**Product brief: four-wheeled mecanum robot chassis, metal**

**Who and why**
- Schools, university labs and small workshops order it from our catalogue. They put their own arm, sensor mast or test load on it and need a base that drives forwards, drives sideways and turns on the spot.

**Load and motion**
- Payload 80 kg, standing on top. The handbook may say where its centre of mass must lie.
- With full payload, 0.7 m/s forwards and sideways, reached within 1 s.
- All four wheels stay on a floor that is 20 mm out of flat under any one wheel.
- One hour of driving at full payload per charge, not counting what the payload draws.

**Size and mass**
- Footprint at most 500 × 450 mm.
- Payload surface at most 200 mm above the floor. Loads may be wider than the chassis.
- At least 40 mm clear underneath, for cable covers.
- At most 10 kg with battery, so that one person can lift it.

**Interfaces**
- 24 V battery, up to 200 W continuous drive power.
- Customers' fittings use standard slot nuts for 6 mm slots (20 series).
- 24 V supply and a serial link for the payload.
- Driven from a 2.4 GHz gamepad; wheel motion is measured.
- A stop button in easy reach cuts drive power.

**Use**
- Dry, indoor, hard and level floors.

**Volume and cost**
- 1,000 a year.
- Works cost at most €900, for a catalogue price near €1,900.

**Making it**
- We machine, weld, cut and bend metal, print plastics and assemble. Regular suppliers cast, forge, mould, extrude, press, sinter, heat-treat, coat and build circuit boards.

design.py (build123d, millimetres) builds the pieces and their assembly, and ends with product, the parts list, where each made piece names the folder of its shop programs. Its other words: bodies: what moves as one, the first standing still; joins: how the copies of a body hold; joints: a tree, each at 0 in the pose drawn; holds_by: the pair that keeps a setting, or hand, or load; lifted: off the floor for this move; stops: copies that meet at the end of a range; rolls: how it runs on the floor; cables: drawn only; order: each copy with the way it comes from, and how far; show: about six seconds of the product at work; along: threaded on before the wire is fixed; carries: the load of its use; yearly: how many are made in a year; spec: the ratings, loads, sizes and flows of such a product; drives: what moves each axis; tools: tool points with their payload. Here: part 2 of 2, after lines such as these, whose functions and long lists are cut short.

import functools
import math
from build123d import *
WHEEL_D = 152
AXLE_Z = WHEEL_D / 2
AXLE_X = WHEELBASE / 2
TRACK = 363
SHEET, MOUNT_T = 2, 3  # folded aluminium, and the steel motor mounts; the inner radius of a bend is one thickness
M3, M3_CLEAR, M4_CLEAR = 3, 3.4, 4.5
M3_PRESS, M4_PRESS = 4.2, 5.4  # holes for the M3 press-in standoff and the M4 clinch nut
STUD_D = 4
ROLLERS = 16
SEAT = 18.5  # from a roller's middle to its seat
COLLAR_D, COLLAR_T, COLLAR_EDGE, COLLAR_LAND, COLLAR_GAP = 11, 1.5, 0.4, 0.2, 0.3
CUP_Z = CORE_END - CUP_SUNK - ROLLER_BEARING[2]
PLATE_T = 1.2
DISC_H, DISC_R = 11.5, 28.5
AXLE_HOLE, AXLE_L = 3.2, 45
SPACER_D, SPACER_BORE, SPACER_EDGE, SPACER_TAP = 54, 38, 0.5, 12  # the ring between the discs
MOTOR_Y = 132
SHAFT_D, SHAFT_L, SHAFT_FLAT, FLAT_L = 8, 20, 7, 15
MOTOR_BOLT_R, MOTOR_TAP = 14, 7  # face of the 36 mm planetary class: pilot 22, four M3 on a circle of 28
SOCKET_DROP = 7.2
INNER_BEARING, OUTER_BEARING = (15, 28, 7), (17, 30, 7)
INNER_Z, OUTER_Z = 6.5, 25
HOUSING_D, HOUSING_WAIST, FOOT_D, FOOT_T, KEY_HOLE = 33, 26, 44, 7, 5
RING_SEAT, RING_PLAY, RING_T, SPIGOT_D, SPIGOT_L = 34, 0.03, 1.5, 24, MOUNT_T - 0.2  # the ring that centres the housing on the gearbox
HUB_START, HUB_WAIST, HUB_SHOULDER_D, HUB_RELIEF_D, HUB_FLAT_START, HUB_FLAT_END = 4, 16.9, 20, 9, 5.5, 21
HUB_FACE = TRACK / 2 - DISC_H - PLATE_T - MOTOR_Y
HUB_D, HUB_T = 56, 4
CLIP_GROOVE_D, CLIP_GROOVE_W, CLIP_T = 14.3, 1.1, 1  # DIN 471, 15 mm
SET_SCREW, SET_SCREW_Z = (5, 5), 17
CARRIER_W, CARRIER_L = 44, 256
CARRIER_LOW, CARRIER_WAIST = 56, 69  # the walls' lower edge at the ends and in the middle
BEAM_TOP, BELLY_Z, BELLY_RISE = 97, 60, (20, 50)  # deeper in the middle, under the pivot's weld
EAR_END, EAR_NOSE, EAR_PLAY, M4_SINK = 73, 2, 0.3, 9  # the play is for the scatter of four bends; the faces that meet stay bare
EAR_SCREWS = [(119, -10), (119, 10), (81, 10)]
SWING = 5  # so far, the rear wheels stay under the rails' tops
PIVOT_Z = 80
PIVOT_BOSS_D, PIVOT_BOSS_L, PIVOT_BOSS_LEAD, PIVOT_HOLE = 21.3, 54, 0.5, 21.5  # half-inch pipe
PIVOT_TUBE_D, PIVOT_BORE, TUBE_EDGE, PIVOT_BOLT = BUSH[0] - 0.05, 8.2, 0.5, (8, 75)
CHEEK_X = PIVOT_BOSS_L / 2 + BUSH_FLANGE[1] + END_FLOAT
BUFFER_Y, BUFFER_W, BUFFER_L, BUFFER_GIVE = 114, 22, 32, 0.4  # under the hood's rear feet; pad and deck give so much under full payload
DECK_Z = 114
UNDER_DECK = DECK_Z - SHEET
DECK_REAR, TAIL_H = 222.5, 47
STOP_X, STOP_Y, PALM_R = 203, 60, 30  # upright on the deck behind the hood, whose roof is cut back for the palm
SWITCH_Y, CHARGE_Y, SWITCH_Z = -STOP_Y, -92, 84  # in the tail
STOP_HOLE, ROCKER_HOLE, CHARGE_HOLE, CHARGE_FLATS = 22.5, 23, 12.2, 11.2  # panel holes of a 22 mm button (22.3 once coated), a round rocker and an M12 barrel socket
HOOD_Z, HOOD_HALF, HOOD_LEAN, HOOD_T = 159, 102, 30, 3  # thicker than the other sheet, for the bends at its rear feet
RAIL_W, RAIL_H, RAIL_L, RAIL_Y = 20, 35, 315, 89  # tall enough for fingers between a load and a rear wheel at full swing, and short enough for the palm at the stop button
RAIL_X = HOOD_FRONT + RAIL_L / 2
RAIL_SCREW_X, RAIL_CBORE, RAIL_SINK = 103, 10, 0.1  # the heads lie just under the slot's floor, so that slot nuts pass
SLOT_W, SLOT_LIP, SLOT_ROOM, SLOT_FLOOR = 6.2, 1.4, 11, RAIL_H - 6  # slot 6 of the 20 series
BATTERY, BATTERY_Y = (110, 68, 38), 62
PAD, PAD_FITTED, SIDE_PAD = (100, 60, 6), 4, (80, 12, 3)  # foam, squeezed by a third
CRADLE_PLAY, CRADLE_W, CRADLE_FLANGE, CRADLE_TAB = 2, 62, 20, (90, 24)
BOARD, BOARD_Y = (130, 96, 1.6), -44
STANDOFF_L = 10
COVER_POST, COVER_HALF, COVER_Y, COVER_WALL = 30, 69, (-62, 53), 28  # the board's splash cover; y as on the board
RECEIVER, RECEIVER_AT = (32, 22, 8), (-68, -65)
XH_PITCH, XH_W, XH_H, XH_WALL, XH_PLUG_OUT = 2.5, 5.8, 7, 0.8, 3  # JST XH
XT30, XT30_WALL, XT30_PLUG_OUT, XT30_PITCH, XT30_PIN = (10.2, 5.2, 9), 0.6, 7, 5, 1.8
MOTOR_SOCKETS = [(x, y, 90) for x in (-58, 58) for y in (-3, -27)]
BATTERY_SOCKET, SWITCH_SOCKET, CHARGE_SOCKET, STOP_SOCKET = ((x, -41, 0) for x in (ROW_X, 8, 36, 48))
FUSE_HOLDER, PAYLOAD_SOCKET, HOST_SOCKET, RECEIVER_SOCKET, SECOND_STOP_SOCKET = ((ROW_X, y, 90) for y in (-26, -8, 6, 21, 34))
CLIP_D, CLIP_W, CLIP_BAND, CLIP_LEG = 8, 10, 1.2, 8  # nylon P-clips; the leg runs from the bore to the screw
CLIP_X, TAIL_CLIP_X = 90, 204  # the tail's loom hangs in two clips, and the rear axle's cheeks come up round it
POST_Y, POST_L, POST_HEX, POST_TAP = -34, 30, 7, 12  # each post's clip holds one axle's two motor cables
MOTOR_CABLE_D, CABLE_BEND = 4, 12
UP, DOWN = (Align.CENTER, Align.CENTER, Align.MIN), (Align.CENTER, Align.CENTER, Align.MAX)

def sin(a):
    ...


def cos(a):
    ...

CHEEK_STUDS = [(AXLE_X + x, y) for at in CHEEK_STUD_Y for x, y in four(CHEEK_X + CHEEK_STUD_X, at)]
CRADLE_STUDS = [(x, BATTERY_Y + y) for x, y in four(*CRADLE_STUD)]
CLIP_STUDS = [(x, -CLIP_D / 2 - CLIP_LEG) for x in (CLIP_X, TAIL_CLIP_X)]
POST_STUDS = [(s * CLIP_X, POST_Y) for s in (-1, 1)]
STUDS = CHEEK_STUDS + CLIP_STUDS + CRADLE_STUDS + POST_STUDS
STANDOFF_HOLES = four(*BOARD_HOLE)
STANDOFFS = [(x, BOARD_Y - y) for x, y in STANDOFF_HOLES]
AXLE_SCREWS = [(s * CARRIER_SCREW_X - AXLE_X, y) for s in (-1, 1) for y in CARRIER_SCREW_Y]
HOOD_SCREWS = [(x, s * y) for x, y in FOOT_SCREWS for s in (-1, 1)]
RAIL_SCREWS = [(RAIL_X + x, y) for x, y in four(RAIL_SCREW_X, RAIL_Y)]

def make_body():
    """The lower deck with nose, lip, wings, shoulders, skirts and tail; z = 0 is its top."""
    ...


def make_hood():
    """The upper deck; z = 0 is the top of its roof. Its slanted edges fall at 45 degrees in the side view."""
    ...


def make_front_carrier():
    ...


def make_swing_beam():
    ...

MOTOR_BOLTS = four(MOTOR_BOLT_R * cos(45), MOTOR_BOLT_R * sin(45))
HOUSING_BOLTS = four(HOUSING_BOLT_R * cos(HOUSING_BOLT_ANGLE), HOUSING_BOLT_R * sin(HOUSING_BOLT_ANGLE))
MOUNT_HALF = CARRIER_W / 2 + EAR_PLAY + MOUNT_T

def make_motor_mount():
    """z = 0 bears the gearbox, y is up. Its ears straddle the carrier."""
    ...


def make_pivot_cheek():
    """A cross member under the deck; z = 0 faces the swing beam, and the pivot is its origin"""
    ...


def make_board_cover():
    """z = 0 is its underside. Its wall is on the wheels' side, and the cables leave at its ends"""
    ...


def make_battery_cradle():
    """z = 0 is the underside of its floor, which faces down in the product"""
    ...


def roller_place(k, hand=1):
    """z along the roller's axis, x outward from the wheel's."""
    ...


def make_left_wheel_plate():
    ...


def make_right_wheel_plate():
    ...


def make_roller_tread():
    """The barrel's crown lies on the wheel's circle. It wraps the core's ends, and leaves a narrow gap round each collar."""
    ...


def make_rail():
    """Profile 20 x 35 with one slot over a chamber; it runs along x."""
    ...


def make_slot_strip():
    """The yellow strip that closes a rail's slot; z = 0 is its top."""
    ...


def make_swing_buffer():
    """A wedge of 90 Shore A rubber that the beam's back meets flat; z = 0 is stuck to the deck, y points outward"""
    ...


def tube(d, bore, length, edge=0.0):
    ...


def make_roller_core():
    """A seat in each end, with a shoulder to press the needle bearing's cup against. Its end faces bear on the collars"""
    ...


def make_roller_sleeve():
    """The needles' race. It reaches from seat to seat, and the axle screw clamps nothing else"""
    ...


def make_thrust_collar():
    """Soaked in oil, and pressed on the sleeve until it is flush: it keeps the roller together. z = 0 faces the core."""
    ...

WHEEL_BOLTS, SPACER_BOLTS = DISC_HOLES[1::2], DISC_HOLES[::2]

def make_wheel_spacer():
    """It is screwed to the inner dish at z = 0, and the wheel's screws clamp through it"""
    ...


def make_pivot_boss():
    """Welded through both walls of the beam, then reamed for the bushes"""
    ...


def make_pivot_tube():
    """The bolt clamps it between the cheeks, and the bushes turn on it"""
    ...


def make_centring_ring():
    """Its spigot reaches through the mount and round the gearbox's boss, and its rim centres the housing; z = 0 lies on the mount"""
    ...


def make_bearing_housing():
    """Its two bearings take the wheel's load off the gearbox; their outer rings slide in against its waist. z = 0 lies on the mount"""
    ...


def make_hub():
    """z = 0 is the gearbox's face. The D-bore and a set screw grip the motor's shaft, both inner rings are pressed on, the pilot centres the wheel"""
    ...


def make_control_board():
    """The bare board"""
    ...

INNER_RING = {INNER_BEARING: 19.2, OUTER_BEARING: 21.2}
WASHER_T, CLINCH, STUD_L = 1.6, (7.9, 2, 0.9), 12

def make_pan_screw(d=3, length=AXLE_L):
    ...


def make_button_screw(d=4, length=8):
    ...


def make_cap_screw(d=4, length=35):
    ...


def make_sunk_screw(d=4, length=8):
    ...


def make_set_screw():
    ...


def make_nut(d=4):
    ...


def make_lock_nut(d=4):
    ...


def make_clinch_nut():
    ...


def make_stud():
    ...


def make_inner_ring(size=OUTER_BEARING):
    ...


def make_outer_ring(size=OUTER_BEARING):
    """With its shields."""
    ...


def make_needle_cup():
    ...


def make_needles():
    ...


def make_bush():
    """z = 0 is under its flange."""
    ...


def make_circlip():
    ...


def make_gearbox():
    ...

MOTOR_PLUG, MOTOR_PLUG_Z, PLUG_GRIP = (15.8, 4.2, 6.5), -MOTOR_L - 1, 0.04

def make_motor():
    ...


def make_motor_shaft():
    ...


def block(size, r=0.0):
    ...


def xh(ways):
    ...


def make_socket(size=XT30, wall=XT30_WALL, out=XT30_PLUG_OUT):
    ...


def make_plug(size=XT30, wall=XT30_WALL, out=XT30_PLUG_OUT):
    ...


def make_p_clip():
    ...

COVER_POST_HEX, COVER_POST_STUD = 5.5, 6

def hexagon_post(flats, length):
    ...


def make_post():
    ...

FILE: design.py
def make_cover_post():
    with BuildPart() as post:
        add(hexagon_post(COVER_POST_HEX, COVER_POST))
        Cylinder(M3 / 2, COVER_POST_STUD, align=DOWN)
        with Locations((0, 0, COVER_POST)):
            Cylinder(M3 / 2, COVER_POST_STUD, align=DOWN, mode=Mode.SUBTRACT)
    return post.part


CLIP_LEGS = 2 * CLIP_BAND + 0.2
STOP_D, STOP_NECK, STOP_COLLAR, STOP_HEAD, STOP_RISE, STOP_TRAVEL, STOP_NUT = 22, 13, (29.5, 11), (40, 19), 39, 5, (29, 6)
STOP_DEEP, STOP_COUPLING, STOP_BLOCK, STOP_ENTRY, STOP_SCREW = 47, 6, (9.7, 38), 8, 5.5
CHARGE_D, CHARGE_FLANGE, CHARGE_NECK, CHARGE_MOUTH, CHARGE_PIN, CHARGE_TAB, CHARGE_NUT = 12, (13.8, 2), 14, (6.3, 10), 2.45, (4, 4.5), (14, 4.3)
ROCKER_BEZEL, ROCKER_LIP, ROCKER_DEEP, ROCKER_BALL, ROCKER_TIP, ROCKER_TAB = 26, 2.2, 17, 19.2, 10, (3.5, 8)
FASTON, FLAG, FLAG_BARREL = (6.3, 0.8), (9, 4.5, 11), 10  # the switch's tabs, and the insulated receptacles on them


def make_stop_body():
    with BuildPart() as body:
        Cylinder(STOP_COLLAR[0] / 2, STOP_COLLAR[1], align=UP)
        fillet(edges().group_by(Axis.Z)[-1], 1.2)
        Cylinder(STOP_D / 2, STOP_NECK, align=DOWN)
        with Locations((0, 0, STOP_COLLAR[1])):
            Cylinder(0.41 * STOP_D + 0.15, 2 * STOP_TRAVEL + 2, mode=Mode.SUBTRACT)  # the head's stem slides here
    return body.part


def make_stop_head():
    with BuildPart() as head:
        with Locations((0, 0, STOP_RISE)):
            Cylinder(STOP_HEAD[0] / 2, STOP_HEAD[1], align=DOWN)
        fillet(edges().group_by(Axis.Z)[-1], STOP_HEAD[1] / 2)
        fillet(edges().group_by(Axis.Z)[0], 1.5)
        with Locations((0, 0, STOP_COLLAR[1] - 0.8)):
            Cylinder(0.41 * STOP_D, STOP_RISE - STOP_COLLAR[1] - 2, align=UP)
    return head.part


def make_stop_nut():
    with BuildPart() as nut:
        with BuildSketch(Plane.XY.offset(-SHEET)):
            Circle(STOP_NUT[0] / 2)
            with PolarLocations(STOP_NUT[0] / 2, 12):
                Circle(0.05 * STOP_NUT[0], mode=Mode.SUBTRACT)
            Circle(STOP_D / 2, mode=Mode.SUBTRACT)
        extrude(amount=-STOP_NUT[1])
    return nut.part


def make_stop_contacts():
    with BuildPart() as contacts:
        with BuildSketch(Plane.XY.offset(-STOP_NECK)):
            RectangleRounded(STOP_COLLAR[0], STOP_COLLAR[0], 2)  # the coupling on the body's end
        extrude(amount=-STOP_COUPLING)
        with Locations((0, 0, -STOP_DEEP)):
            Box(*STOP_BLOCK, STOP_DEEP - STOP_NECK - STOP_COUPLING, align=UP)
            with Locations(*[(0, s * STOP_BLOCK[1] / 2, STOP_ENTRY) for s in (-1, 1)]):
                Box(4.5, 12, 4.5, mode=Mode.SUBTRACT)  # the wire goes in at the block's end
            with GridLocations(0, STOP_BLOCK[1] - 10, 1, 2):
                Cylinder(STOP_SCREW / 2 + 0.5, 6, mode=Mode.SUBTRACT)
                with Locations((0, 0, 1)):
                    Cylinder(STOP_SCREW / 2, 2.4, align=UP)  # terminal screw, sunk
                    Box(STOP_SCREW, 1, 1.6, mode=Mode.SUBTRACT)
    return contacts.part


def make_charge_nut():
    flats, height = CHARGE_NUT
    with BuildPart() as nut:
        with BuildSketch(Plane.XY.offset(-SHEET)):
            RegularPolygon(flats / 2, 6, major_radius=False, rotation=30)
            Circle(CHARGE_D / 2 + 0.02, mode=Mode.SUBTRACT)
        extrude(amount=-height)
    return nut.part


def make_charge_body():
    with BuildPart() as body:
        Cylinder(CHARGE_D / 2, CHARGE_NECK, align=DOWN)
        Box(CHARGE_D, CHARGE_FLATS - 0.2, 2 * CHARGE_NECK, mode=Mode.INTERSECT)  # two flats keep it from turning
        Cylinder(CHARGE_FLANGE[0] / 2, CHARGE_FLANGE[1], align=UP)
        chamfer(edges().group_by(Axis.Z)[-1], 0.5)
        with Locations((0, 0, CHARGE_FLANGE[1])):
            Cylinder(CHARGE_MOUTH[0] / 2, CHARGE_MOUTH[1], align=DOWN, mode=Mode.SUBTRACT)
    return body.part


def make_charge_contacts():
    with BuildPart() as contacts:
        with Locations((0, 0, CHARGE_FLANGE[1] - CHARGE_MOUTH[1])):
            Cylinder(CHARGE_PIN / 2, CHARGE_MOUTH[1] - 1, align=UP)
        fillet(edges().group_by(Axis.Z)[-1], 0.3 * CHARGE_PIN)
        with Locations((0, 0, -CHARGE_NECK)), GridLocations(0, CHARGE_TAB[0], 1, 3):
            Box(2.2, 0.4, CHARGE_TAB[1], align=DOWN)  # sleeve, pin, switch
        with Locations(Pos(0, 0, -CHARGE_NECK - 0.65 * CHARGE_TAB[1]) * Rot(90, 0, 0)):
            Cylinder(0.616, CHARGE_D, mode=Mode.SUBTRACT)
    return contacts.part


def make_switch_body():
    r = ROCKER_HOLE / 2 - 0.15
    with BuildPart() as body:
        Cylinder(ROCKER_BEZEL / 2, ROCKER_LIP, align=UP)
        fillet(edges().group_by(Axis.Z)[-1], ROCKER_LIP / 2)
        Cylinder(r, ROCKER_DEEP, align=DOWN)
        with BuildSketch(Plane.XZ):
            for s in (-1, 1):
                with BuildLine():
                    Polyline([(s * x, z) for x, z in ((r - 1, -0.8), (r + 0.15, -0.8), (r + 0.15, -SHEET), (r + 0.9, -2.9), (r - 0.2, 1 - ROCKER_DEEP), (r - 1, 1 - ROCKER_DEEP))], close=True)
                make_face()
        extrude(amount=2.5, both=True)  # sprung wings
        Sphere(ROCKER_BALL / 2 + 0.2, mode=Mode.SUBTRACT)
        with Locations(*[(0, s * ROCKER_TAB[0], -ROCKER_DEEP) for s in (-1, 1)]):
            Box(*FASTON, ROCKER_TAB[1], align=DOWN)
    return body.part


def make_switch_rocker():
    r = ROCKER_BALL / 2
    with BuildPart() as rocker:
        with Locations(Rot(ROCKER_TIP, 0, 0)):
            Sphere(r)
            with Locations((0, 0, -r / 2)):
                Box(2 * r, 2 * r, r, align=DOWN, mode=Mode.SUBTRACT)
            for s, side in ((1, Align.MIN), (-1, Align.MAX)):
                with Locations(Pos(0, 0, ROCKER_LIP - 0.2) * Rot(s * ROCKER_TIP, 0, 0)):
                    Box(3 * r, 3 * r, 2 * r, align=(Align.CENTER, side, Align.MIN), mode=Mode.SUBTRACT)
    return rocker.part


def make_flag_receptacle():
    """z = 0 is its mouth; the wire leaves its barrel along x."""
    with BuildPart() as flag:
        Box(*FLAG, align=DOWN)
        with BuildSketch(Plane.YZ):
            with Locations((0, FLAG[1] / 2 - FLAG[2])):
                Circle(FLAG[1] / 2 - 0.1)
        extrude(amount=FLAG_BARREL)
        Box(FASTON[0] + 0.2, FASTON[1] - PLUG_GRIP, ROCKER_TAB[1] - 0.5, align=DOWN, mode=Mode.SUBTRACT)
    return flag.part


# Places

# Like hands stand on the diagonals, and the top rollers form an X from above: the rear left wheel is a right-hand one
# For x forward and y to the left, the controller sends (vx - vy - w k, vx + vy + w k, vx + vy - w k, vx - vy + w k) / r,
# with k half the wheelbase plus half the track.
LEFT_HAND, RIGHT_HAND = 1, -1
# name, x, side, the wheel's turn from upright, axle nuts outside, hand
WHEELS = [("front left", -AXLE_X, -1, 69, True, LEFT_HAND), ("front right", -AXLE_X, 1, 165, False, RIGHT_HAND),
          ("rear left", AXLE_X, -1, 134, False, RIGHT_HAND), ("rear right", AXLE_X, 1, 18, True, LEFT_HAND)]
SAME, FLIP = Location(), Rot(180, 0, 0)
WHEEL_AT = [Location(Plane((x, s * TRACK / 2, AXLE_Z), (sin(a), 0, cos(a)), (0, s, 0))) for _, x, s, a, *_ in WHEELS]
DRIVE_AT = [Location(Plane((x, s * MOTOR_Y, AXLE_Z), (-s, 0, 0), (0, s, 0))) for _, x, s, *_ in WHEELS]
HUB_AT = [at * Pos(0, 0, MOTOR_Y - TRACK / 2) for at in WHEEL_AT]
ROLLER_AT = [at * roller_place(k, w[5]) * (FLIP if w[4] else SAME) for at, w in zip(WHEEL_AT, WHEELS) for k in range(ROLLERS)]  # the screw's head is at +z
ROLLER_ENDS = [at * end for at in ROLLER_AT for end in (SAME, FLIP)]
WHEEL_BOLT_AT, SPACER_BOLT_AT = ([at * place for at in HUB_AT for place in places] for places in (WHEEL_BOLTS, SPACER_BOLTS))
SET_SCREW_AT = Pos(SHAFT_FLAT - SHAFT_D / 2 + SET_SCREW[1], 0, SET_SCREW_Z) * Rot(0, 90, 0)
EAR_AT = [Location(Plane((x + e * MOUNT_HALF, s * y, AXLE_Z + z), z_dir=(e, 0, 0))) for _, x, s, *_ in WHEELS for e in (-1, 1) for y, z in EAR_SCREWS]
PIVOT_AT = [Location(Plane((AXLE_X, 0, PIVOT_Z), (0, s, 0), (s, 0, 0))) for s in (-1, 1)]
BOARD_AT = Pos(0, BOARD_Y, DECK_Z - STANDOFF_L) * FLIP
COVER_AT = BOARD_AT * Pos(0, 0, BOARD[2] + COVER_POST + SHEET)
STOP_AT = Pos(STOP_X, STOP_Y, DECK_Z)
SWITCH_AT, CHARGE_AT = (Location(Plane((DECK_REAR, y, SWITCH_Z), (0, 1, 0), (1, 0, 0))) for y in (SWITCH_Y, CHARGE_Y))
FLAG_AT = [SWITCH_AT * Pos(0, s * ROCKER_TAB[0], -ROCKER_DEEP - 0.5) for s in (-1, 1)]
MOTOR_CLIP_Y = POST_Y + CLIP_D / 2 + CLIP_LEG
BATTERY_Z = UNDER_DECK - PAD_FITTED - BATTERY[2]
SIDE_PAD_Z = BATTERY_Z - SHEET + CRADLE_TAB[1] - SIDE_PAD[1] / 2 - 1


def on_board(x, y, angle):
    return BOARD_AT * Pos(x, y, BOARD[2]) * Rot(0, 0, angle)


def behind_board(x, y, angle):
    return BOARD_AT * Pos(x, y, 0) * Rot(0, 0, angle) * FLIP


def up(z):
    return Pos(0, 0, z)


if __name__ == "__main__":
    left, right, mount, cheek, rail, strip = make_left_wheel_plate(), make_right_wheel_plate(), make_motor_mount(), make_pivot_cheek(), make_rail(), make_slot_strip()
    tread, core, sleeve, collar, cup, needles = make_roller_tread(), make_roller_core(), make_roller_sleeve(), make_thrust_collar(), make_needle_cup(), make_needles()
    hub, housing, centring_ring, circlip, spacer, bush = make_hub(), make_bearing_housing(), make_centring_ring(), make_circlip(), make_wheel_spacer(), make_bush()
    gearbox, motor, shaft, motor_plug, buffer = make_gearbox(), make_motor(), make_motor_shaft(), block(MOTOR_PLUG), make_swing_buffer()
    clip, post, cover_post, flag, side_pad = make_p_clip(), make_post(), make_cover_post(), make_flag_receptacle(), block(SIDE_PAD)
    inner, outer = ({size: make(size) for size in INNER_RING} for make in (make_inner_ring, make_outer_ring))
    axle_screw, wheel_screw, spacer_screw, housing_screw, set_screw = make_pan_screw(3, AXLE_L), make_cap_screw(4, 35), make_cap_screw(4, 10), make_cap_screw(3, 10), make_set_screw()
    motor_screw, cover_screw, frame_screw, hood_screw = make_button_screw(3, 10), make_button_screw(3, 6), make_button_screw(4, 8), make_button_screw(4, 10)
    mount_screw, rail_screw = make_sunk_screw(4, 8), make_sunk_screw(4, 40)
    axle_nut, nut, wheel_nut, washer = make_lock_nut(3), make_lock_nut(4), make_nut(4), tube(16, 8.4, WASHER_T)
    clinch, stud, standoff = make_clinch_nut(), make_stud(), tube(M3_PRESS, M3, STANDOFF_L)
    drive_socket, drive_plug, power_socket, power_plug = make_socket(*xh(6)), make_plug(*xh(6)), make_socket(), make_plug()
    assembly = Compound(children=[
        up(DECK_Z) * make_body(),  # Body-1
        up(HOOD_Z) * make_hood(),  # Hood-1
        *[Pos(RAIL_X, s * RAIL_Y, HOOD_Z) * rail for s in (-1, 1)],  # Rail
        *[Pos(RAIL_X, s * RAIL_Y, HOOD_Z + RAIL_H) * strip for s in (-1, 1)],  # Slot strip
        *[Pos(x, y, HOOD_Z + SLOT_FLOOR - RAIL_SINK) * rail_screw for x, y in RAIL_SCREWS],  # Rail screw
        *[Pos(x, y, HOOD_Z - HOOD_T) * FLIP * nut for x, y in RAIL_SCREWS],  # Rail nut
        *[Pos(x, y, DECK_Z + HOOD_T) * hood_screw for x, y in HOOD_SCREWS],  # Hood screw
        *[Pos(x, y, DECK_Z) * frame_screw for x, y in AXLE_SCREWS],  # Carrier screw
        *[Pos(x, y, UNDER_DECK - SHEET) * FLIP * clinch for x, y in AXLE_SCREWS + HOOD_SCREWS[:2]],  # Carrier nut
        *[Pos(x, y, UNDER_DECK) * FLIP * clinch for x, y in HOOD_SCREWS[2:]],  # Deck nut
        *[Pos(x, y, DECK_Z) * FLIP * stud for x, y in STUDS],  # Deck stud
        *[Pos(x, y, UNDER_DECK - SHEET) * FLIP * nut for x, y in CHEEK_STUDS],  # Cheek nut
        *[Pos(x, y, UNDER_DECK - SHEET) * FLIP * nut for x, y in CRADLE_STUDS],  # Cradle nut
        Pos(-AXLE_X, 0, UNDER_DECK) * make_front_carrier(),  # Front carrier-1
        Pos(AXLE_X, 0, BEAM_TOP) * make_swing_beam(),  # Swing beam-1
        PIVOT_AT[1] * up(-PIVOT_BOSS_L / 2) * make_pivot_boss(),  # Pivot boss-1
        *[at * up(PIVOT_BOSS_L / 2) * bush for at in PIVOT_AT],  # Pivot bush
        PIVOT_AT[1] * up(-CHEEK_X) * make_pivot_tube(),  # Pivot tube-1
        *[at * up(CHEEK_X) * Rot(0, 180, 0) * cheek for at in PIVOT_AT],  # Pivot cheek
        *[at * up(CHEEK_X + SHEET) * washer for at in PIVOT_AT],  # Pivot washer
        PIVOT_AT[0] * up(CHEEK_X + SHEET + WASHER_T) * make_cap_screw(*PIVOT_BOLT),  # Pivot bolt-1
        PIVOT_AT[1] * up(CHEEK_X + SHEET + WASHER_T) * make_lock_nut(8),  # Pivot nut-1
        *[Pos(AXLE_X, s * BUFFER_Y, UNDER_DECK) * Rot(0, 0, 90 - 90 * s) * buffer for s in (-1, 1)],  # Swing buffer
        *[at * mount for at in DRIVE_AT],  # Motor mount
        *[at * mount_screw for at in EAR_AT],  # Mount screw
        *[at * up(-MOUNT_T - EAR_PLAY - SHEET) * FLIP * clinch for at in EAR_AT],  # Mount nut
        *[at * gearbox for at in DRIVE_AT],  # Gearbox
        *[at * motor for at in DRIVE_AT],  # Motor
        *[at * shaft for at in HUB_AT],  # Motor shaft
        *[at * Pos(0, -SOCKET_DROP, MOTOR_PLUG_Z) * FLIP * motor_plug for at in DRIVE_AT],  # Motor plug
        *[at * up(MOUNT_T) * centring_ring for at in DRIVE_AT],  # Centring ring
        *[at * Pos(x, y, MOUNT_T + RING_T) * motor_screw for at in DRIVE_AT for x, y in MOTOR_BOLTS],  # Motor screw
        *[at * up(MOUNT_T) * housing for at in DRIVE_AT],  # Bearing housing
        *[at * Pos(x, y, MOUNT_T + FOOT_T) * housing_screw for at in DRIVE_AT for x, y in HOUSING_BOLTS],  # Housing screw
        *[at * up(INNER_Z) * outer[INNER_BEARING] for at in DRIVE_AT],  # Inboard bearing outer ring
        *[at * up(INNER_Z) * inner[INNER_BEARING] for at in HUB_AT],  # Inboard bearing inner ring
        *[at * up(OUTER_Z) * outer[OUTER_BEARING] for at in DRIVE_AT],  # Outboard bearing outer ring
        *[at * up(OUTER_Z) * inner[OUTER_BEARING] for at in HUB_AT],  # Outboard bearing inner ring
        *[at * hub for at in HUB_AT],  # Hub
        *[at * SET_SCREW_AT * set_screw for at in HUB_AT],  # Set screw
        *[at * up(INNER_Z - CLIP_T) * circlip for at in HUB_AT],  # Circlip
        *[at * up(HUB_FACE + 2 * (DISC_H + PLATE_T)) * wheel_screw for at in WHEEL_BOLT_AT],  # Wheel screw
        *[at * up(HUB_FACE - HUB_T) * FLIP * wheel_nut for at in WHEEL_BOLT_AT],  # Wheel nut
        *[at * up(-DISC_H) * spacer for at in WHEEL_AT],  # Wheel spacer
        *[at * up(HUB_FACE) * FLIP * spacer_screw for at in SPACER_BOLT_AT],  # Spacer screw
        *[at * side * left for at, w in zip(WHEEL_AT, WHEELS) if w[5] == LEFT_HAND for side in (FLIP, SAME)],  # Left wheel plate
        *[at * side * right for at, w in zip(WHEEL_AT, WHEELS) if w[5] == RIGHT_HAND for side in (FLIP, SAME)],  # Right wheel plate
        *[at * tread for at in ROLLER_AT],  # Roller tread
        *[at * core for at in ROLLER_AT],  # Roller core
        *[at * up(-SEAT) * sleeve for at in ROLLER_AT],  # Roller sleeve
        *[at * up(CUP_Z) * cup for at in ROLLER_ENDS],  # Roller bearing cup
        *[at * up(CUP_Z) * needles for at in ROLLER_ENDS],  # Roller bearing needles
        *[at * up(SEAT - COLLAR_T) * collar for at in ROLLER_ENDS],  # Thrust collar
        *[at * up(SEAT + PLATE_T) * axle_screw for at in ROLLER_AT],  # Axle screw
        *[at * FLIP * up(SEAT + PLATE_T) * axle_nut for at in ROLLER_AT],  # Axle nut
        Pos(0, BATTERY_Y, BATTERY_Z - SHEET) * FLIP * make_battery_cradle(),  # Battery cradle-1
        Pos(0, BATTERY_Y, BATTERY_Z) * block(BATTERY, 8),  # Battery-1
        Pos(0, BATTERY_Y, UNDER_DECK - PAD[2]) * block(PAD),  # Battery pad-1
        *[Pos(0, BATTERY_Y + s * (BATTERY[1] / 2 + CRADLE_PLAY), SIDE_PAD_Z) * Rot(90 * s, 0, 0) * side_pad for s in (-1, 1)],  # Side pad
        *[Pos(x, y, DECK_Z) * FLIP * standoff for x, y in STANDOFFS],  # Standoff
        BOARD_AT * make_control_board(),  # Control board-1
        *[on_board(x, y, 0) * cover_post for x, y in STANDOFF_HOLES],  # Cover post
        COVER_AT * make_board_cover(),  # Board cover-1
        *[COVER_AT * Pos(x, y) * cover_screw for x, y in STANDOFF_HOLES],  # Cover screw
        *[on_board(*at) * drive_socket for at in MOTOR_SOCKETS],  # Drive socket
        *[on_board(*at) * drive_plug for at in MOTOR_SOCKETS],  # Drive plug
        *[on_board(*at) * power_socket for at in (BATTERY_SOCKET, SWITCH_SOCKET)],  # Power socket
        *[on_board(*at) * power_plug for at in (BATTERY_SOCKET, SWITCH_SOCKET)],  # Power plug
        on_board(*STOP_SOCKET) * make_socket(*xh(2)),  # Stop socket-1
        on_board(*STOP_SOCKET) * make_plug(*xh(2)),  # Stop plug-1
        on_board(*CHARGE_SOCKET) * make_socket(*xh(3)),  # Charge socket-1
        on_board(*CHARGE_SOCKET) * make_plug(*xh(3)),  # Charge plug-1
        behind_board(*RECEIVER_SOCKET) * make_socket(*xh(4)),  # Receiver socket-1
        behind_board(*RECEIVER_SOCKET) * make_plug(*xh(4)),  # Receiver plug-1
        behind_board(*HOST_SOCKET) * make_socket(*xh(3)),  # Host socket-1
        behind_board(*SECOND_STOP_SOCKET) * make_socket(*xh(2)),  # Second stop socket-1
        behind_board(*SECOND_STOP_SOCKET) * make_plug(*xh(2)),  # Bridge plug-1
        behind_board(*PAYLOAD_SOCKET) * make_socket(),  # Payload socket-1
        Pos(*RECEIVER_AT, DECK_Z) * block(RECEIVER, 1),  # Receiver-1
        *[Pos(x, 0, UNDER_DECK) * Rot(0, 0, -90) * FLIP * clip for x, _ in CLIP_STUDS],  # Lead clip
        *[Pos(x, y, UNDER_DECK - CLIP_LEGS) * FLIP * nut for x, y in CLIP_STUDS],  # Clip nut
        *[Pos(x, y, UNDER_DECK) * FLIP * post for x, y in POST_STUDS],  # Cable post
        *[Pos(x, MOTOR_CLIP_Y, UNDER_DECK - POST_L) * Rot(0, 0, -90) * FLIP * clip for x, _ in POST_STUDS],  # Motor cable clip
        *[Pos(x, y, UNDER_DECK - POST_L - CLIP_LEGS) * FLIP * frame_screw for x, y in POST_STUDS],  # Clip screw
        STOP_AT * make_stop_body(),  # Stop button body-1
        STOP_AT * make_stop_head(),  # Stop button head-1
        STOP_AT * make_stop_nut(),  # Stop button nut-1
        STOP_AT * make_stop_contacts(),  # Stop button contacts-1
        CHARGE_AT * make_charge_body(),  # Charge inlet body-1
        CHARGE_AT * make_charge_contacts(),  # Charge inlet contacts-1
        CHARGE_AT * make_charge_nut(),  # Charge inlet nut-1
        SWITCH_AT * make_switch_body(),  # Main switch body-1
        SWITCH_AT * make_switch_rocker(),  # Main switch rocker-1
        *[at * flag for at in FLAG_AT],  # Switch receptacle
    ])


def point(place, x=0.0, y=0.0, z=0.0):
    return [round(v, 4) for v in (place * Pos(x, y, z)).position]


def way(place, x=0.0, y=0.0, z=1.0):
    return [round(v, 6) for v in (place * Pos(x, y, z)).position - place.position]


def copies(name, count, i=0):
    """The i-th set of count copies."""
    return [f"{name}-{i * count + k + 1}" for k in range(count)]


def put(what, direction=None, travel=20):
    return {"put": [what] if isinstance(what, str) else what, **({"from": list(direction), "travel": travel} if direction else {})}


def rings(name, n):
    return [f"{name} bearing outer ring-{n}", f"{name} bearing inner ring-{n}"]


def needle_bearing(n):
    return [f"Roller bearing cup-{n}", f"Roller bearing needles-{n}"]


def plates(i):
    """The inner and the outer plate of wheel i."""
    return copies("Left wheel plate" if WHEELS[i][5] == LEFT_HAND else "Right wheel plate", 2, i // 2)

def roller_steps(r):
    at, n = ROLLER_AT[r], r + 1
    head, tip, outward = way(at), way(at, z=-1), way(at, 1, 0, 0)
    return [{"group": f"roller {n}", "steps": [put(f"Roller core-{n}"), put(f"Roller tread-{n}", head, 38), put(needle_bearing(2 * n), tip, 12), put(needle_bearing(2 * n - 1), head, 12),
                                               put(f"Roller sleeve-{n}", head, 38), put(f"Thrust collar-{2 * n}", tip, 3), put(f"Thrust collar-{2 * n - 1}", head, 3)]},
            put(f"@roller {n}", outward, 18), put(f"Axle screw-{n}", head, 46), put(f"Axle nut-{n}", tip, 7)]


def wheel_steps(i):
    out, back = way(DRIVE_AT[i]), way(DRIVE_AT[i], z=-1)
    return {"group": f"wheel {i + 1}", "steps": [put(plates(i)[0]), put(f"Wheel spacer-{i + 1}", out, 25), put(copies("Spacer screw", 3, i), back, 12), put(plates(i)[1], out, 25),
                                                 *(step for k in range(ROLLERS) for step in roller_steps(i * ROLLERS + k))]}


def drive_steps(i):
    """The hub is turned until a hole in its flange stands over each of the housing's screws, and at last until the key reaches the set screw."""
    n, at, screws = i + 1, DRIVE_AT[i], copies("Housing screw", 4, i)
    out, back = way(at), way(at, z=-1)
    return [{"group": f"cartridge {n}", "steps": [put(f"Hub-{n}"), put(f"Set screw-{n}", way(HUB_AT[i], 1, 0, 0), 8), put(rings("Outboard", n), back, 30), put(f"Bearing housing-{n}", back, 30),
                                                  put(rings("Inboard", n), back, 12), put(f"Circlip-{n}", back, 6)]},
            {"group": f"drive {n}", "steps": [put([f"Gearbox-{n}", f"Motor-{n}", f"Motor shaft-{n}"]), put(f"Motor mount-{n}", out, 90), put(f"Centring ring-{n}", out, 22),
                                              put(copies("Motor screw", 4, i), out, 12), put(f"@cartridge {n}", out, 20),
                                              *({"put": screws[k::2], "path": [way(at, z=MOUNT_T + FOOT_T + 1), way(at, 0, s * HUB_D / 4, 0)]} for k, s in enumerate((-1, 1))), put(f"Motor plug-{n}", back, 6)]}]


def wheel_nut_step(k):
    """The nut comes up from below into the gap between hub and housing."""
    at, reach = WHEEL_BOLT_AT[k], WHEEL_D / 2
    below = min((way(at, *side, 0) for side in ((reach, 0), (0, reach), (0, -reach))), key=lambda move: move[2])
    return {"put": [f"Wheel nut-{k + 1}"], "path": [way(at, z=-7), below]}


def carrier_steps(pair):
    """Clinch nuts, then the two drive units, of the front (0) or rear (1) axle."""
    count = len(EAR_SCREWS)
    nuts, screws = ([[c for i in (2 * pair, 2 * pair + 1) for c in copies(name, count, 2 * i + wall)] for wall in (0, 1)] for name in ("Mount nut", "Mount screw"))
    return [put(nuts[0], BEHIND, 5), put(nuts[1], AHEAD, 5), put(f"@drive {2 * pair + 1}", (0, -1, 0), 130), put(f"@drive {2 * pair + 2}", (0, 1, 0), 130), put(screws[0], AHEAD, 12), put(screws[1], BEHIND, 12)]


def motor_cable(i):
    """From the motor's tail, under the carrier's wall and through the post's clip to its socket on the board."""
    _, x, s, *_ = WHEELS[i]
    body, waist, e = ("rear axle", BELLY_Z, 1) if x > 0 else ("frame", CARRIER_WAIST, -1)
    tail, plug = point(DRIVE_AT[i], 0, -SOCKET_DROP, MOTOR_PLUG_Z - MOTOR_PLUG[2]), point(on_board(*MOTOR_SOCKETS[i]), z=XH_H + XH_PLUG_OUT)
    low, beside, clip_z = waist - MOTOR_CABLE_D, s * MOTOR_CABLE_D / 2, UNDER_DECK - POST_L - CLIP_BAND - CLIP_D / 2
    fall = (tail[2] - low) / 18
    bend = lambda a: [body, [x - e * CABLE_BEND * (1 - cos(a)), tail[1] - s * CABLE_BEND * sin(a), tail[2] - fall * CABLE_BEND * (1 - cos(a))], [-e * sin(a), -s * cos(a), -fall * sin(a)]]
    return {"d": MOTOR_CABLE_D, "finish": "black rubber", "through": [
        bend(0), bend(45), bend(90), [body, [x - e * CARRIER_W / 2, beside, low], [-e, -0.1, 0]],
        *(["frame", [e * (CLIP_X + end * CLIP_W / 2), MOTOR_CLIP_Y + beside, clip_z], [-e, 0, 0]] for end in (1, -1)), ["frame", plug, [0, 0, 1]]]}


def tail_wire(d, finish, plug, loop, lie, leave):
    """From a plug on the board through two clips and the cheeks' open notches to the tail. lie: its place in the loom; loop and leave: points with their directions."""
    clip_z = UNDER_DECK - CLIP_BAND - CLIP_D / 2
    run = [([x + end * CLIP_W / 2, lie[0], clip_z + lie[1]], [1, 0, 0]) for x, _ in CLIP_STUDS for end in (-1, 1)]
    return {"d": d, "finish": finish, "through": [["frame", *at] for at in ((plug, [0, 0, -1]), *loop, *run, *leave)]}


def thin_wire_at(angle):
    """The five thin wires lie in an arc over the two thick ones."""
    return 2.4 * cos(angle), 2.4 * sin(angle)


def switch_wire(pole):
    plug, flag = point(on_board(*SWITCH_SOCKET), pole * XT30_PITCH / 2, 0, XT30[2] + XT30_PLUG_OUT), point(FLAG_AT[pole > 0], FLAG_BARREL, 0, FLAG[1] / 2 - FLAG[2])
    loop = [([plug[0] + 8, 4 - pole, 77], [1, 0.8, 0]), ([58, 17 - 1.5 * pole, 86], [1, 0, 0.6])]
    leave = [([217, -6 - pole, 98 + pole], [0, -0.8, -0.6]), ([206, SWITCH_Y + 32, 87 + 2.5 * pole], [-0.6, -0.8, -0.2]), (flag, [0, -1, 0])]
    return tail_wire(2.4, "red rubber", plug, loop, (-1.25 * pole, -1.7), leave)


def stop_wire(pole):
    plug, terminal = point(on_board(*STOP_SOCKET), pole * XH_PITCH / 2, 0, XH_H + XH_PLUG_OUT), point(STOP_AT, 0, pole * (STOP_BLOCK[1] / 2 - 4), STOP_ENTRY - STOP_DEEP)
    loop = [([plug[0] + 2, 3, 86], [0.4, 1, 0]), ([62, 9 - pole, 94], [1, 0, 0.8])]
    round_block = [([214, STOP_Y - 20, 80], [0, 1, -0.4]), ([214, STOP_Y + 20, 75], [0, 1, 0]), ([208.5, STOP_Y + 26, 75], [-1, 0, 0])] if pole > 0 else [([207, STOP_Y - 36, 81], [-0.4, 1, -0.8])]
    return tail_wire(1.6, "black rubber", plug, loop, thin_wire_at(30 + 20 * pole), [([216.5 + pole, 6, 100], [0, 0.5, -1]), *round_block, (terminal, [0, -pole, 0])])


def charge_wire(pole, finish):
    plug, tab = point(on_board(*CHARGE_SOCKET), pole * XH_PITCH, 0, XH_H + XH_PLUG_OUT), point(CHARGE_AT, 1.1, pole * CHARGE_TAB[0], 1.5 - CHARGE_NECK - CHARGE_TAB[1])
    loop = [([plug[0] + 3, 4, 86], [0.5, 1, 0]), ([54 + 2 * pole, 13 + pole, 102], [0.9, -0.1, 0.7]), ([75, -1.5 + 1.8 * pole, 108.5 + 0.7 * pole], [1, -0.2, 0])]
    leave = [([217, -9, 106 + 1.7 * pole], [0, -1, -0.1]), ([213, SWITCH_Y - 8, 101 + 1.7 * pole], [-0.2, -1, -0.2]), (tab, [0, -1, -0.3])]
    return tail_wire(1.6, finish, plug, loop, thin_wire_at(130 - 40 * pole), leave)


def receiver_lead():
    start, plug = [RECEIVER_AT[0] + RECEIVER[0] / 2, RECEIVER_AT[1], DECK_Z + RECEIVER[2] / 2], point(behind_board(*RECEIVER_SOCKET), z=XH_H + XH_PLUG_OUT)
    return {"d": 3, "finish": "black rubber", "through": [["frame", start, [1, 0, 0]], ["frame", [plug[0] - 10, plug[1], plug[2] + 10], [1, 0, 0]], ["frame", plug, [0, 0, -1]]]}


def battery_wire(pole, finish):
    plug, side = point(on_board(*BATTERY_SOCKET), pole * XT30_PITCH / 2, 0, XT30[2] + XT30_PLUG_OUT), BATTERY_Y - BATTERY[1] / 2
    return {"d": 2.4, "finish": finish, "through": [
        ["frame", [plug[0], side, BATTERY_Z + 27], [0, -1, 0]], ["frame", [plug[0], plug[1] + 21, plug[2] - 2], [0, -0.2, -1]], ["frame", [plug[0], plug[1] + 10.5, plug[2] - 11], [0, -1, 0]], ["frame", plug, [0, 0, 1]]]}


ABOVE, BELOW, AHEAD, BEHIND = (0, 0, 1), (0, 0, -1), (-1, 0, 0), (1, 0, 0)
# 0.026 N m/A, 0.2 A idle and 2.2 ohm, through gears of 73 %: 167 rpm free, 1.7 N m and 136 rpm at 2 A, 2.5 N m at the bridge's limit of 2.9 A
GEAR_MOTOR = "planetary gear motor 36 mm, 555 frame, 24 V 2 A, 51:1, 136 rpm, 1.7 N m, encoder"
BLACK, NEEDLE_BEARING, STOP_BUTTON = "#1c1d1f paint", "needle bearing HK0509 with drawn cup, greased, 5 x 9 x 9, C0 2.08 kN", "emergency stop button 22 mm, 40 mm head, twist release, 1 NC"
MAIN_SWITCH, CHARGE_INLET = "round rocker switch, hole 23, on-off, 16 A 250 V", "DC barrel socket with switch contact, panel 5.5 x 2.5, M12, 30 V 5 A"
WHEEL_JOINTS = [f"{w[0]} wheel" for w in WHEELS]
PAYLOAD_KG = 80


def made(name, material, finish, **more):
    return {name: {"folder": name.lower().replace(" ", "_"), "material": material, "finish": finish, **more}}


def unit(name, material, finish, grams, **more):
    return {"bought": name, "material": material, "finish": finish, "grams": grams, **more}


def thread(male, d, pitch, a, b):
    return {"male": male, "d": d, "pitch": pitch, "from": list(a), "to": list(b)}


def wheel_copies(i):
    sets = {"Motor shaft": 1, "Hub": 1, "Set screw": 1, "Circlip": 1, "Inboard bearing inner ring": 1, "Outboard bearing inner ring": 1, "Wheel screw": 3, "Wheel nut": 3, "Wheel spacer": 1, "Spacer screw": 3,
            "Roller sleeve": ROLLERS, "Roller bearing needles": 2 * ROLLERS, "Thrust collar": 2 * ROLLERS, "Axle screw": ROLLERS, "Axle nut": ROLLERS}
    return plates(i) + [c for name, count in sets.items() for c in copies(name, count, i)]


AXLE_EARS, CARRIER_NUTS = len(EAR_AT) // 2, copies("Carrier nut", len(AXLE_SCREWS) + 2)
REAR_SETS = {"Motor mount": 2, "Mount screw": AXLE_EARS, "Mount nut": AXLE_EARS, "Gearbox": 2, "Motor": 2, "Motor plug": 2, "Centring ring": 2, "Motor screw": 8,
             "Bearing housing": 2, "Housing screw": 8, "Inboard bearing outer ring": 2, "Outboard bearing outer ring": 2}
CONNECTORS = {"Drive": ("JST XH 6-way", "3 A", "white plastic"), "Power": ("XT30 2-way", "15 A", "yellow plastic"), "Stop": ("JST XH 2-way", "3 A", "white plastic"),
              "Charge": ("JST XH 3-way", "3 A", "white plastic"), "Receiver": ("JST XH 4-way", "3 A", "white plastic")}
FRONT_SOCKETS, FRONT_PLUGS = ([*copies(f"Drive {part}", 4), *copies(f"Power {part}", 2), f"Stop {part}-1", f"Charge {part}-1"] for part in ("socket", "plug"))
BACK_SOCKETS = ["Receiver socket-1", "Host socket-1", "Payload socket-1", "Second stop socket-1"]

product = {
    "name": "Mecanum wheel robot chassis with swinging axle",
    "yearly": 1000,
    "pieces": {
        **{k: v for name in ("Body", "Hood", "Front carrier", "Swing beam", "Pivot cheek", "Battery cradle", "Board cover") for k, v in made(name, "aluminium 5052-H32", BLACK).items()},
        **made("Motor mount", "mild steel S235", BLACK, threads=[thread(False, M3, 0.5, (x, y, 0), (x, y, MOUNT_T)) for x, y in HOUSING_BOLTS]),
        **made("Rail", "aluminium 6063-T6", "anodised aluminium"),
        **made("Slot strip", "TPE", "#e3cf14 plastic"),
        **made("Left wheel plate", "steel DC01", "chrome"),
        **made("Right wheel plate", "steel DC01", "chrome"),
        **made("Roller tread", "TPU", "black rubber"),
        **made("Roller core", "aluminium 6061-T6", "anodised aluminium"),
        **made("Roller sleeve", "bearing steel 100Cr6", "bright steel"),
        **made("Thrust collar", "sintered steel", "bright steel"),
        **made("Wheel spacer", "aluminium 6061-T6", "aluminium", threads=[thread(False, STUD_D, 0.7, point(at), point(at, z=SPACER_TAP)) for at in SPACER_BOLTS]),
        **made("Hub", "aluminium 7075-T6", "aluminium", threads=[thread(False, SET_SCREW[0], 0.8, (SHAFT_FLAT - SHAFT_D / 2, 0, SET_SCREW_Z), (HUB_WAIST / 2, 0, SET_SCREW_Z))]),
        **made("Bearing housing", "aluminium 6061-T6", "black anodised aluminium"),
        **made("Centring ring", "aluminium 6061-T6", "aluminium"),
        **made("Pivot boss", "aluminium 6061-T6", BLACK),
        **made("Pivot tube", "stainless steel 304", "stainless steel"),
        **made("Swing buffer", "rubber NBR", "black rubber"),
        **made("Control board", "FR4", "green plastic"),
        "Gearbox": unit(GEAR_MOTOR, "steel and zinc", "steel", 181.7, threads=[thread(False, 3, 0.5, (x, y, 0), (x, y, -MOTOR_TAP)) for x, y in MOTOR_BOLTS]),
        "Motor": unit(GEAR_MOTOR, "zinc steel", "grey zinc steel", 227),
        "Motor shaft": unit(GEAR_MOTOR, "steel C45", "steel", 11),
        **{f"{name} bearing {ring} ring": {"bought": f"BEARING {size}"} for name, size in (("Inboard", 6902), ("Outboard", 6903)) for ring in ("outer", "inner")},
        "Roller bearing cup": unit(NEEDLE_BEARING, "case-hardened sheet steel", "bright steel", 1.1),
        "Roller bearing needles": unit(NEEDLE_BEARING, "bearing steel 100Cr6 needles in a steel cage", "bright steel", 0.9),
        "Pivot bush": unit("flanged plain bush 14 x 16 x 12, flange 22, plastic", "filled pa6 with solid lubricant", "dark grey plastic", 1.08),
        "Circlip": unit("shaft circlip DIN 471 15 x 1, groove 14.3 x 1.1", "spring steel", "blackened spring steel", 0.718),
        "Axle screw": unit(f"pan head screw DIN 7985 M3 x {AXLE_L}, 8.8, nickel-plated", "steel", "nickel", 2.4, threads=[thread(True, 3, 0.5, (0, 0, 0), (0, 0, -AXLE_L))]),
        "Axle nut": {"bought": "ISO10511 M3", "finish": "nickel"},
        **{name: {"bought": "ISO10511 M4", "finish": "nickel"} for name in ("Rail nut", "Cheek nut", "Cradle nut", "Clip nut")},
        # Each screw that has no lock nut goes in with medium thread locker, and so do the posts.
        "Wheel screw": {"bought": "ISO4762 M4x35", "finish": "nickel"},
        "Wheel nut": {"bought": "ISO4032 M4", "finish": "nickel"},
        "Spacer screw": {"bought": "ISO4762 M4x10", "finish": "nickel"},
        "Set screw": {"bought": "ISO4026 M5x5"},
        "Housing screw": {"bought": "ISO4762 M3x10", "finish": "nickel"},
        "Mount screw": {"bought": "ISO10642 M4x8", "finish": "blackened steel"},
        "Motor screw": {"bought": "ISO7380 M3x10"},
        "Cover screw": {"bought": "ISO7380 M3x6"},
        "Rail screw": {"bought": "ISO10642 M4x40", "finish": "nickel"},
        "Carrier screw": {"bought": "ISO7380 M4x8", "finish": "nickel"},
        "Hood screw": {"bought": "ISO7380 M4x10", "finish": "blackened steel"},
        "Clip screw": {"bought": "ISO7380 M4x8", "finish": "blackened steel"},
        **{name: {"bought": "CLINCH M4"} for name in ("Carrier nut", "Deck nut", "Mount nut")},
        "Deck stud": {"bought": f"STUD M4x{STUD_L}"},
        "Standoff": {"bought": f"STANDOFF M3x{STANDOFF_L}"},
        "Pivot bolt": {"bought": "ISO4762 M8x75"},
        "Pivot washer": {"bought": "ISO7089 M8"},
        "Pivot nut": {"bought": "ISO7040 M8"},
        "Battery": unit("lithium-ion battery pack 24 V 5 Ah, 6S2P 18650, with 20 A protection board and thermistor", "cells in shrink sleeve", "dark blue plastic", 590),
        "Battery pad": unit("self-adhesive foam pad 100 x 60 x 6", "foam", "black foam", 4),
        "Side pad": unit("self-adhesive foam strip 80 x 12 x 3", "foam", "black foam", 0.3),
        "Receiver": unit("2.4 GHz gamepad receiver module 5 V, serial, self-adhesive", "ABS", "black plastic", 6),
        "Motor plug": unit("JST XH 6-way plug 3 A", "PA6", "white plastic", 0.6),
        **{f"{name} {part}": unit(f"{kind} {part} {amps}", "PA6", finish, 1) for name, (kind, amps, finish) in CONNECTORS.items() for part in ("socket", "plug")},
        "Host socket": unit("JST XH 3-way socket 3 A", "PA6", "white plastic", 1),
        "Second stop socket": unit("JST XH 2-way socket 3 A", "PA6", "white plastic", 1),
        "Bridge plug": unit("JST XH 2-way plug 3 A, contacts bridged", "PA6", "white plastic", 1),
        "Payload socket": unit("XT30 2-way socket 15 A, female contacts", "PA6", "yellow plastic", 1),
        "Switch receptacle": unit("insulated flag receptacle 6.3 x 0.8, 16 A", "tinned brass in PA6", "blue plastic", 1),
        **{name: unit(f"nylon P-clip {CLIP_D} mm, 10 wide, M4, black", "pa6", "black plastic", 0.7, flexible=True) for name in ("Lead clip", "Motor cable clip")},
        "Cable post": unit(f"hexagon standoff M4 x {POST_L}, female-female, tapped {POST_TAP} deep, 7 across flats, brass", "brass", "nickel", 9.18,
                           threads=[thread(False, STUD_D, 0.7, (0, 0, z), (0, 0, z + POST_TAP)) for z in (0, POST_L - POST_TAP)]),
        "Cover post": unit(f"male-female hexagon standoff M3 x {COVER_POST} + 6, 5.5 across flats, brass", "brass", "nickel", 6.68,
                           threads=[thread(True, M3, 0.5, (0, 0, -0.75), (0, 0, -COVER_POST_STUD)), thread(False, M3, 0.5, (0, 0, COVER_POST), (0, 0, COVER_POST - COVER_POST_STUD))]),
        "Stop button body": unit(STOP_BUTTON, "pa6", "black plastic", 14, threads=[thread(True, STOP_D, 1.5, (0, 0, -STOP_NECK), (0, 0, -0.5))]),
        "Stop button head": unit(STOP_BUTTON, "pa6", "red plastic", 14),
        "Stop button nut": unit(STOP_BUTTON, "pa6", "grey plastic", 4, threads=[thread(False, STOP_D, 1.5, (0, 0, -SHEET), (0, 0, -SHEET - STOP_NUT[1]))]),
        "Stop button contacts": unit(STOP_BUTTON, "pa6", "grey plastic", 17),
        "Charge inlet body": unit(CHARGE_INLET, "pa6, glass-filled", "black plastic", 2.01, threads=[thread(True, CHARGE_D, 1, (0, 0, 0), (0, 0, -CHARGE_NECK))]),
        "Charge inlet contacts": unit(CHARGE_INLET, "brass, nickel-plated", "nickel", 0.55),
        "Charge inlet nut": unit(CHARGE_INLET, "brass, nickel-plated", "nickel", 2.07, threads=[thread(False, CHARGE_D, 1, (0, 0, -SHEET), (0, 0, -SHEET - CHARGE_NUT[1]))]),
        "Main switch body": unit(MAIN_SWITCH, "pa6", "black plastic", 6),
        "Main switch rocker": unit(MAIN_SWITCH, "pc", "black plastic", 2.5),
    },
    "bodies": {
        "frame": ["Body-1"],
        "rear axle": ["Swing beam-1", "Pivot boss-1", *copies("Pivot bush", 2), *(c for name, count in REAR_SETS.items() for c in copies(name, count, 1))],
        **{name: wheel_copies(i) for i, name in enumerate(WHEEL_JOINTS)},
        **{f"roller {r + 1}": [f"Roller tread-{r + 1}", f"Roller core-{r + 1}", *copies("Roller bearing cup", 2, r)] for r in range(len(ROLLER_AT))},
        "stop button": ["Stop button head-1"],
        "main switch": ["Main switch rocker-1"],
    },
    "joins": [
        *([f"Roller tread-{r + 1}", f"Roller core-{r + 1}", "overmould"] for r in range(len(ROLLER_AT))),
        *([f"Roller bearing cup-{k + 1}", f"Roller core-{k // 2 + 1}", "press"] for k in range(len(ROLLER_ENDS))),
        *([f"Thrust collar-{k + 1}", f"Roller sleeve-{k // 2 + 1}", "press"] for k in range(len(ROLLER_ENDS))),
        *([f"{name} bearing inner ring-{n}", f"Hub-{n}", "press"] for name in ("Inboard", "Outboard") for n in range(1, 5)),
        *([f"Circlip-{n}", f"Hub-{n}", "snap"] for n in range(1, 5)),
        ["Pivot boss-1", "Swing beam-1", "weld"],  # a TIG fillet outside each wall
        *([c, "Pivot boss-1", "press"] for c in copies("Pivot bush", 2)),
        *([c, "Swing beam-1", "press"] for c in copies("Mount nut", AXLE_EARS, 1)),
        *([c, "Front carrier-1", "press"] for c in copies("Mount nut", AXLE_EARS) + CARRIER_NUTS),
        *([c, "Body-1", "press"] for c in copies("Deck nut", 2) + copies("Deck stud", len(STUDS)) + copies("Standoff", 4)),
        *([c, "Body-1", "glue"] for c in (*copies("Swing buffer", 2), "Battery pad-1", "Receiver-1")),
        *([c, "Battery cradle-1", "glue"] for c in copies("Side pad", 2)),
        *([f"Slot strip-{n}", f"Rail-{n}", "snap"] for n in (1, 2)),
        ["Main switch body-1", "Body-1", "snap"],
        *([c, "Control board-1", "solder"] for c in FRONT_SOCKETS + BACK_SOCKETS),
        # The plugs are held by their contacts and friction locks, and pull out by hand
        *([plug, socket, "press"] for plug, socket in zip([*FRONT_PLUGS, "Receiver plug-1", "Bridge plug-1", *copies("Motor plug", 4)], [*FRONT_SOCKETS, "Receiver socket-1", "Second stop socket-1", *copies("Motor", 4)])),
        *([c, "Main switch body-1", "press"] for c in copies("Switch receptacle", 2)),
    ],
    "joints": [
        {"name": "axle swing", "type": "hinge", "on": "frame", "moves": "rear axle", "at": [AXLE_X, 0, PIVOT_Z], "axis": [1, 0, 0], "range": [-SWING, SWING], "holds_by": "load", "lifted": True},
        *({"name": name, "type": "hinge", "on": "rear axle" if i > 1 else "frame", "moves": name, "at": point(WHEEL_AT[i]), "axis": [0, -1, 0]} for i, name in enumerate(WHEEL_JOINTS)),
        *({"name": f"roller {r + 1}", "type": "hinge", "on": WHEEL_JOINTS[r // ROLLERS], "moves": f"roller {r + 1}", "at": point(at), "axis": way(at)} for r, at in enumerate(ROLLER_AT)),
        {"name": "stop button", "type": "slide", "on": "frame", "moves": "stop button", "at": point(STOP_AT, z=STOP_RISE), "axis": [0, 0, -1], "range": [0, STOP_TRAVEL]},
        {"name": "main switch", "type": "hinge", "on": "frame", "moves": "main switch", "at": point(SWITCH_AT), "axis": way(SWITCH_AT, -1, 0, 0), "range": [0, 2 * ROCKER_TIP]},
    ],
    "stops": [{"joint": "axle swing", "at": s * SWING, "between": ["Swing beam-1", f"Swing buffer-{n}"]} for n, s in ((1, -1), (2, 1))],
    "drives": [{"joint": name, "by": [f"Gearbox-{i + 1}", f"Motor shaft-{i + 1}"], "rated": 1.7, "peak": 2.5, "speed": 820, "brake": False} for i, name in enumerate(WHEEL_JOINTS)],
    # The deck stands on the front wheels and the pivot: the payload's centre belongs between x = -60 and 0, within 30 of the middle
    # and at most 200 over the rails. If it reaches past the roof's rear edge, it covers the stop button and must carry the second one.
    "tools": [{"on": "Hood-1", "at": [0, 0, HOOD_Z + RAIL_H], "payload_kg": PAYLOAD_KG}],
    "rolls": {"along": [-1, 0, 0], "wheels": [[name, *copies("Roller tread", ROLLERS, i)] for i, name in enumerate(WHEEL_JOINTS)]},
    "carries": [{"on": copies("Rail", 2), "newtons": round(PAYLOAD_KG * 9.81)}],
    # Battery rail: 24 V pack (25.2 V full), 20 A > J1 > blade fuse F1, 15 A > J2 > main switch, 16 A > switched rail. F1 is changed from above, through the deck's window.
    # Charging: inlet > J9 > diode D3 > resettable fuse F3, 3 A > pack. The inlet's pin is dead, and a plug in it opens its switch contact, which keeps K1 from pulling in.
    # Motor rail: switched rail > relay K1, 16 A. Its coil runs through J3 and the stop button's NC contact, and through J12, which holds a bridge plug or the second button's lead. When it drops, it lays the rail on R12, 22 ohm, which brakes the motors.
    # If the pack refuses the braking current, Q2 drops K1 at 28 V, and the suppressor D4 takes the current until the contact is over.
    # Logic rail: switched rail > fuse F2, 1 A > K1's coil, and converter U5, up to 72 V in, 5 V 0.5 A > controller A1, the four encoders and the receiver (J8, three cores). A1's 3.3 V is the bridges' reference.
    # Payload, in the deck's window: switched rail > resettable fuse F4, 3 A > outlet J10; A1's serial port on J11.
    # Motors: U1 to U4, bridges limited to 2.9 A (2 A rated), each with a speed and a direction input; they brake by shorting between the pulses. J4 to J7, six cores each: motor +, 5 V, Hall A, Hall B, ground, motor -.
    # A1 works each motor's current out from duty, rail voltage and speed, and cuts back to 2 A after 10 s. It holds the speed to 0.7 m/s and ramps starts and stops at 0.75 m/s2. When its commands cease, it holds the wheels still on their encoders.
    # It must hold K1 in and the bridges awake, on one line, and lets go when the stop is pressed, until it is told to start again; its program is left out
    "cables": [
        *(motor_cable(i) for i in range(4)),
        battery_wire(1, "red rubber"), battery_wire(-1, "black rubber"), receiver_lead(),
        switch_wire(1), switch_wire(-1), stop_wire(1), stop_wire(-1), charge_wire(-1, "black rubber"), charge_wire(0, "red rubber"), charge_wire(1, "white rubber"),
    ],
    "order": [
        *(wheel_steps(i) for i in range(4)),  # a wheel is held together by its axle screws, and comes off the hub whole
        *(step for i in range(4) for step in drive_steps(i)),
        {"group": "front axle", "steps": [put("Front carrier-1"), put(CARRIER_NUTS, BELOW, 60), *carrier_steps(0)]},
        {"group": "beam", "steps": [put("Swing beam-1"), put("Pivot boss-1", BEHIND, 55)]},
        {"group": "swing axle", "steps": [put("@beam"), put("Pivot bush-1", AHEAD, 14), put("Pivot bush-2", BEHIND, 14), *carrier_steps(1), put("Pivot tube-1", BEHIND, 60)]},
        {"group": "rear axle", "steps": [put("Pivot bolt-1"), put("Pivot washer-1", BEHIND, 80), put("Pivot cheek-1", BEHIND, 80), put("@swing axle", BEHIND, 80),
                                         put("Pivot cheek-2", BEHIND, 20), put("Pivot washer-2", BEHIND, 20), put("Pivot nut-1", BEHIND, 20)]},
        {"group": "board", "steps": [put("Control board-1"), put(FRONT_SOCKETS, BELOW, 10), put(BACK_SOCKETS, ABOVE, 10)]},
        {"group": "cradle", "steps": [put("Battery cradle-1"), put("Side pad-1", (0, 1, 0), 10), put("Side pad-2", (0, -1, 0), 10)]},
        {"group": "hood", "steps": [put("Hood-1"), put(copies("Rail", 2), ABOVE), put(copies("Rail screw", 4), ABOVE, 50), put(copies("Rail nut", 4), BELOW, 10), put(copies("Slot strip", 2), ABOVE, 10)]},
        put("Body-1"), put(copies("Deck stud", len(STUDS)) + copies("Standoff", 4), ABOVE, 15), put(copies("Deck nut", 2), BELOW, 10),
        put([*copies("Swing buffer", 2), "Battery pad-1"], BELOW, 60), put("Receiver-1", ABOVE),
        put(["Stop button body-1", "Stop button head-1"], ABOVE), put("Stop button nut-1", BELOW, 50), put("Stop button contacts-1", BELOW, 40),
        # The tail's leads are made on the bench, each with its plug. The inlet comes with its own, and that plug passes the hole and the nut.
        put(["Charge inlet body-1", "Charge inlet contacts-1"], BEHIND, 25), put("Charge inlet nut-1", AHEAD, 18),
        put(["Main switch body-1", "Main switch rocker-1"], BEHIND, 30), put(copies("Switch receptacle", 2), AHEAD, 10),
        put(copies("Lead clip", 2), BELOW, 50), put(copies("Clip nut", 2), BELOW, 12),
        put("@front axle", BELOW, 120), put(copies("Carrier screw", len(AXLE_SCREWS)), ABOVE),
        put("@rear axle", BELOW, 120), put(copies("Cheek nut", len(CHEEK_STUDS)), BELOW, 12),
        put(copies("Cable post", 2), BELOW, 12), put(copies("Motor cable clip", 2), BELOW, 20), put(copies("Clip screw", 2), BELOW, 12),
        put("@board", BELOW, 60), put(copies("Cover post", 4), BELOW, 12),
        put("Battery-1", BELOW, 60), put("@cradle", BELOW, 60), put(copies("Cradle nut", 4), BELOW, 12), put(FRONT_PLUGS, BELOW, 12), put(["Receiver plug-1", "Bridge plug-1"], ABOVE, 12),
        put("Board cover-1", BELOW, 50), put(copies("Cover screw", 4), BELOW, 12),
        put("@hood", ABOVE, 60), put(copies("Hood screw", 4), ABOVE, 12),
        *(step for i, at in enumerate(DRIVE_AT) for step in (put(f"@wheel {i + 1}", way(at), 30), put(copies("Wheel screw", 3, i), way(at), 40), *map(wheel_nut_step, range(3 * i, 3 * i + 3)))),
    ],
    "show": [
        {"move": {"roll": 300}, "seconds": 1.5},
        {"move": {"axle swing": SWING}, "seconds": 0.7}, {"move": {"axle swing": -SWING}, "seconds": 1}, {"move": {"axle swing": 0}, "seconds": 0.7},
        {"move": {"roll": 0}, "seconds": 1.5},
        {"move": {"stop button": STOP_TRAVEL}, "seconds": 0.4},
    ],
    "spec": {"size": [450, 400, HOOD_Z + RAIL_H], "grams": 9300, "volts": 24, "watts": 200},
}
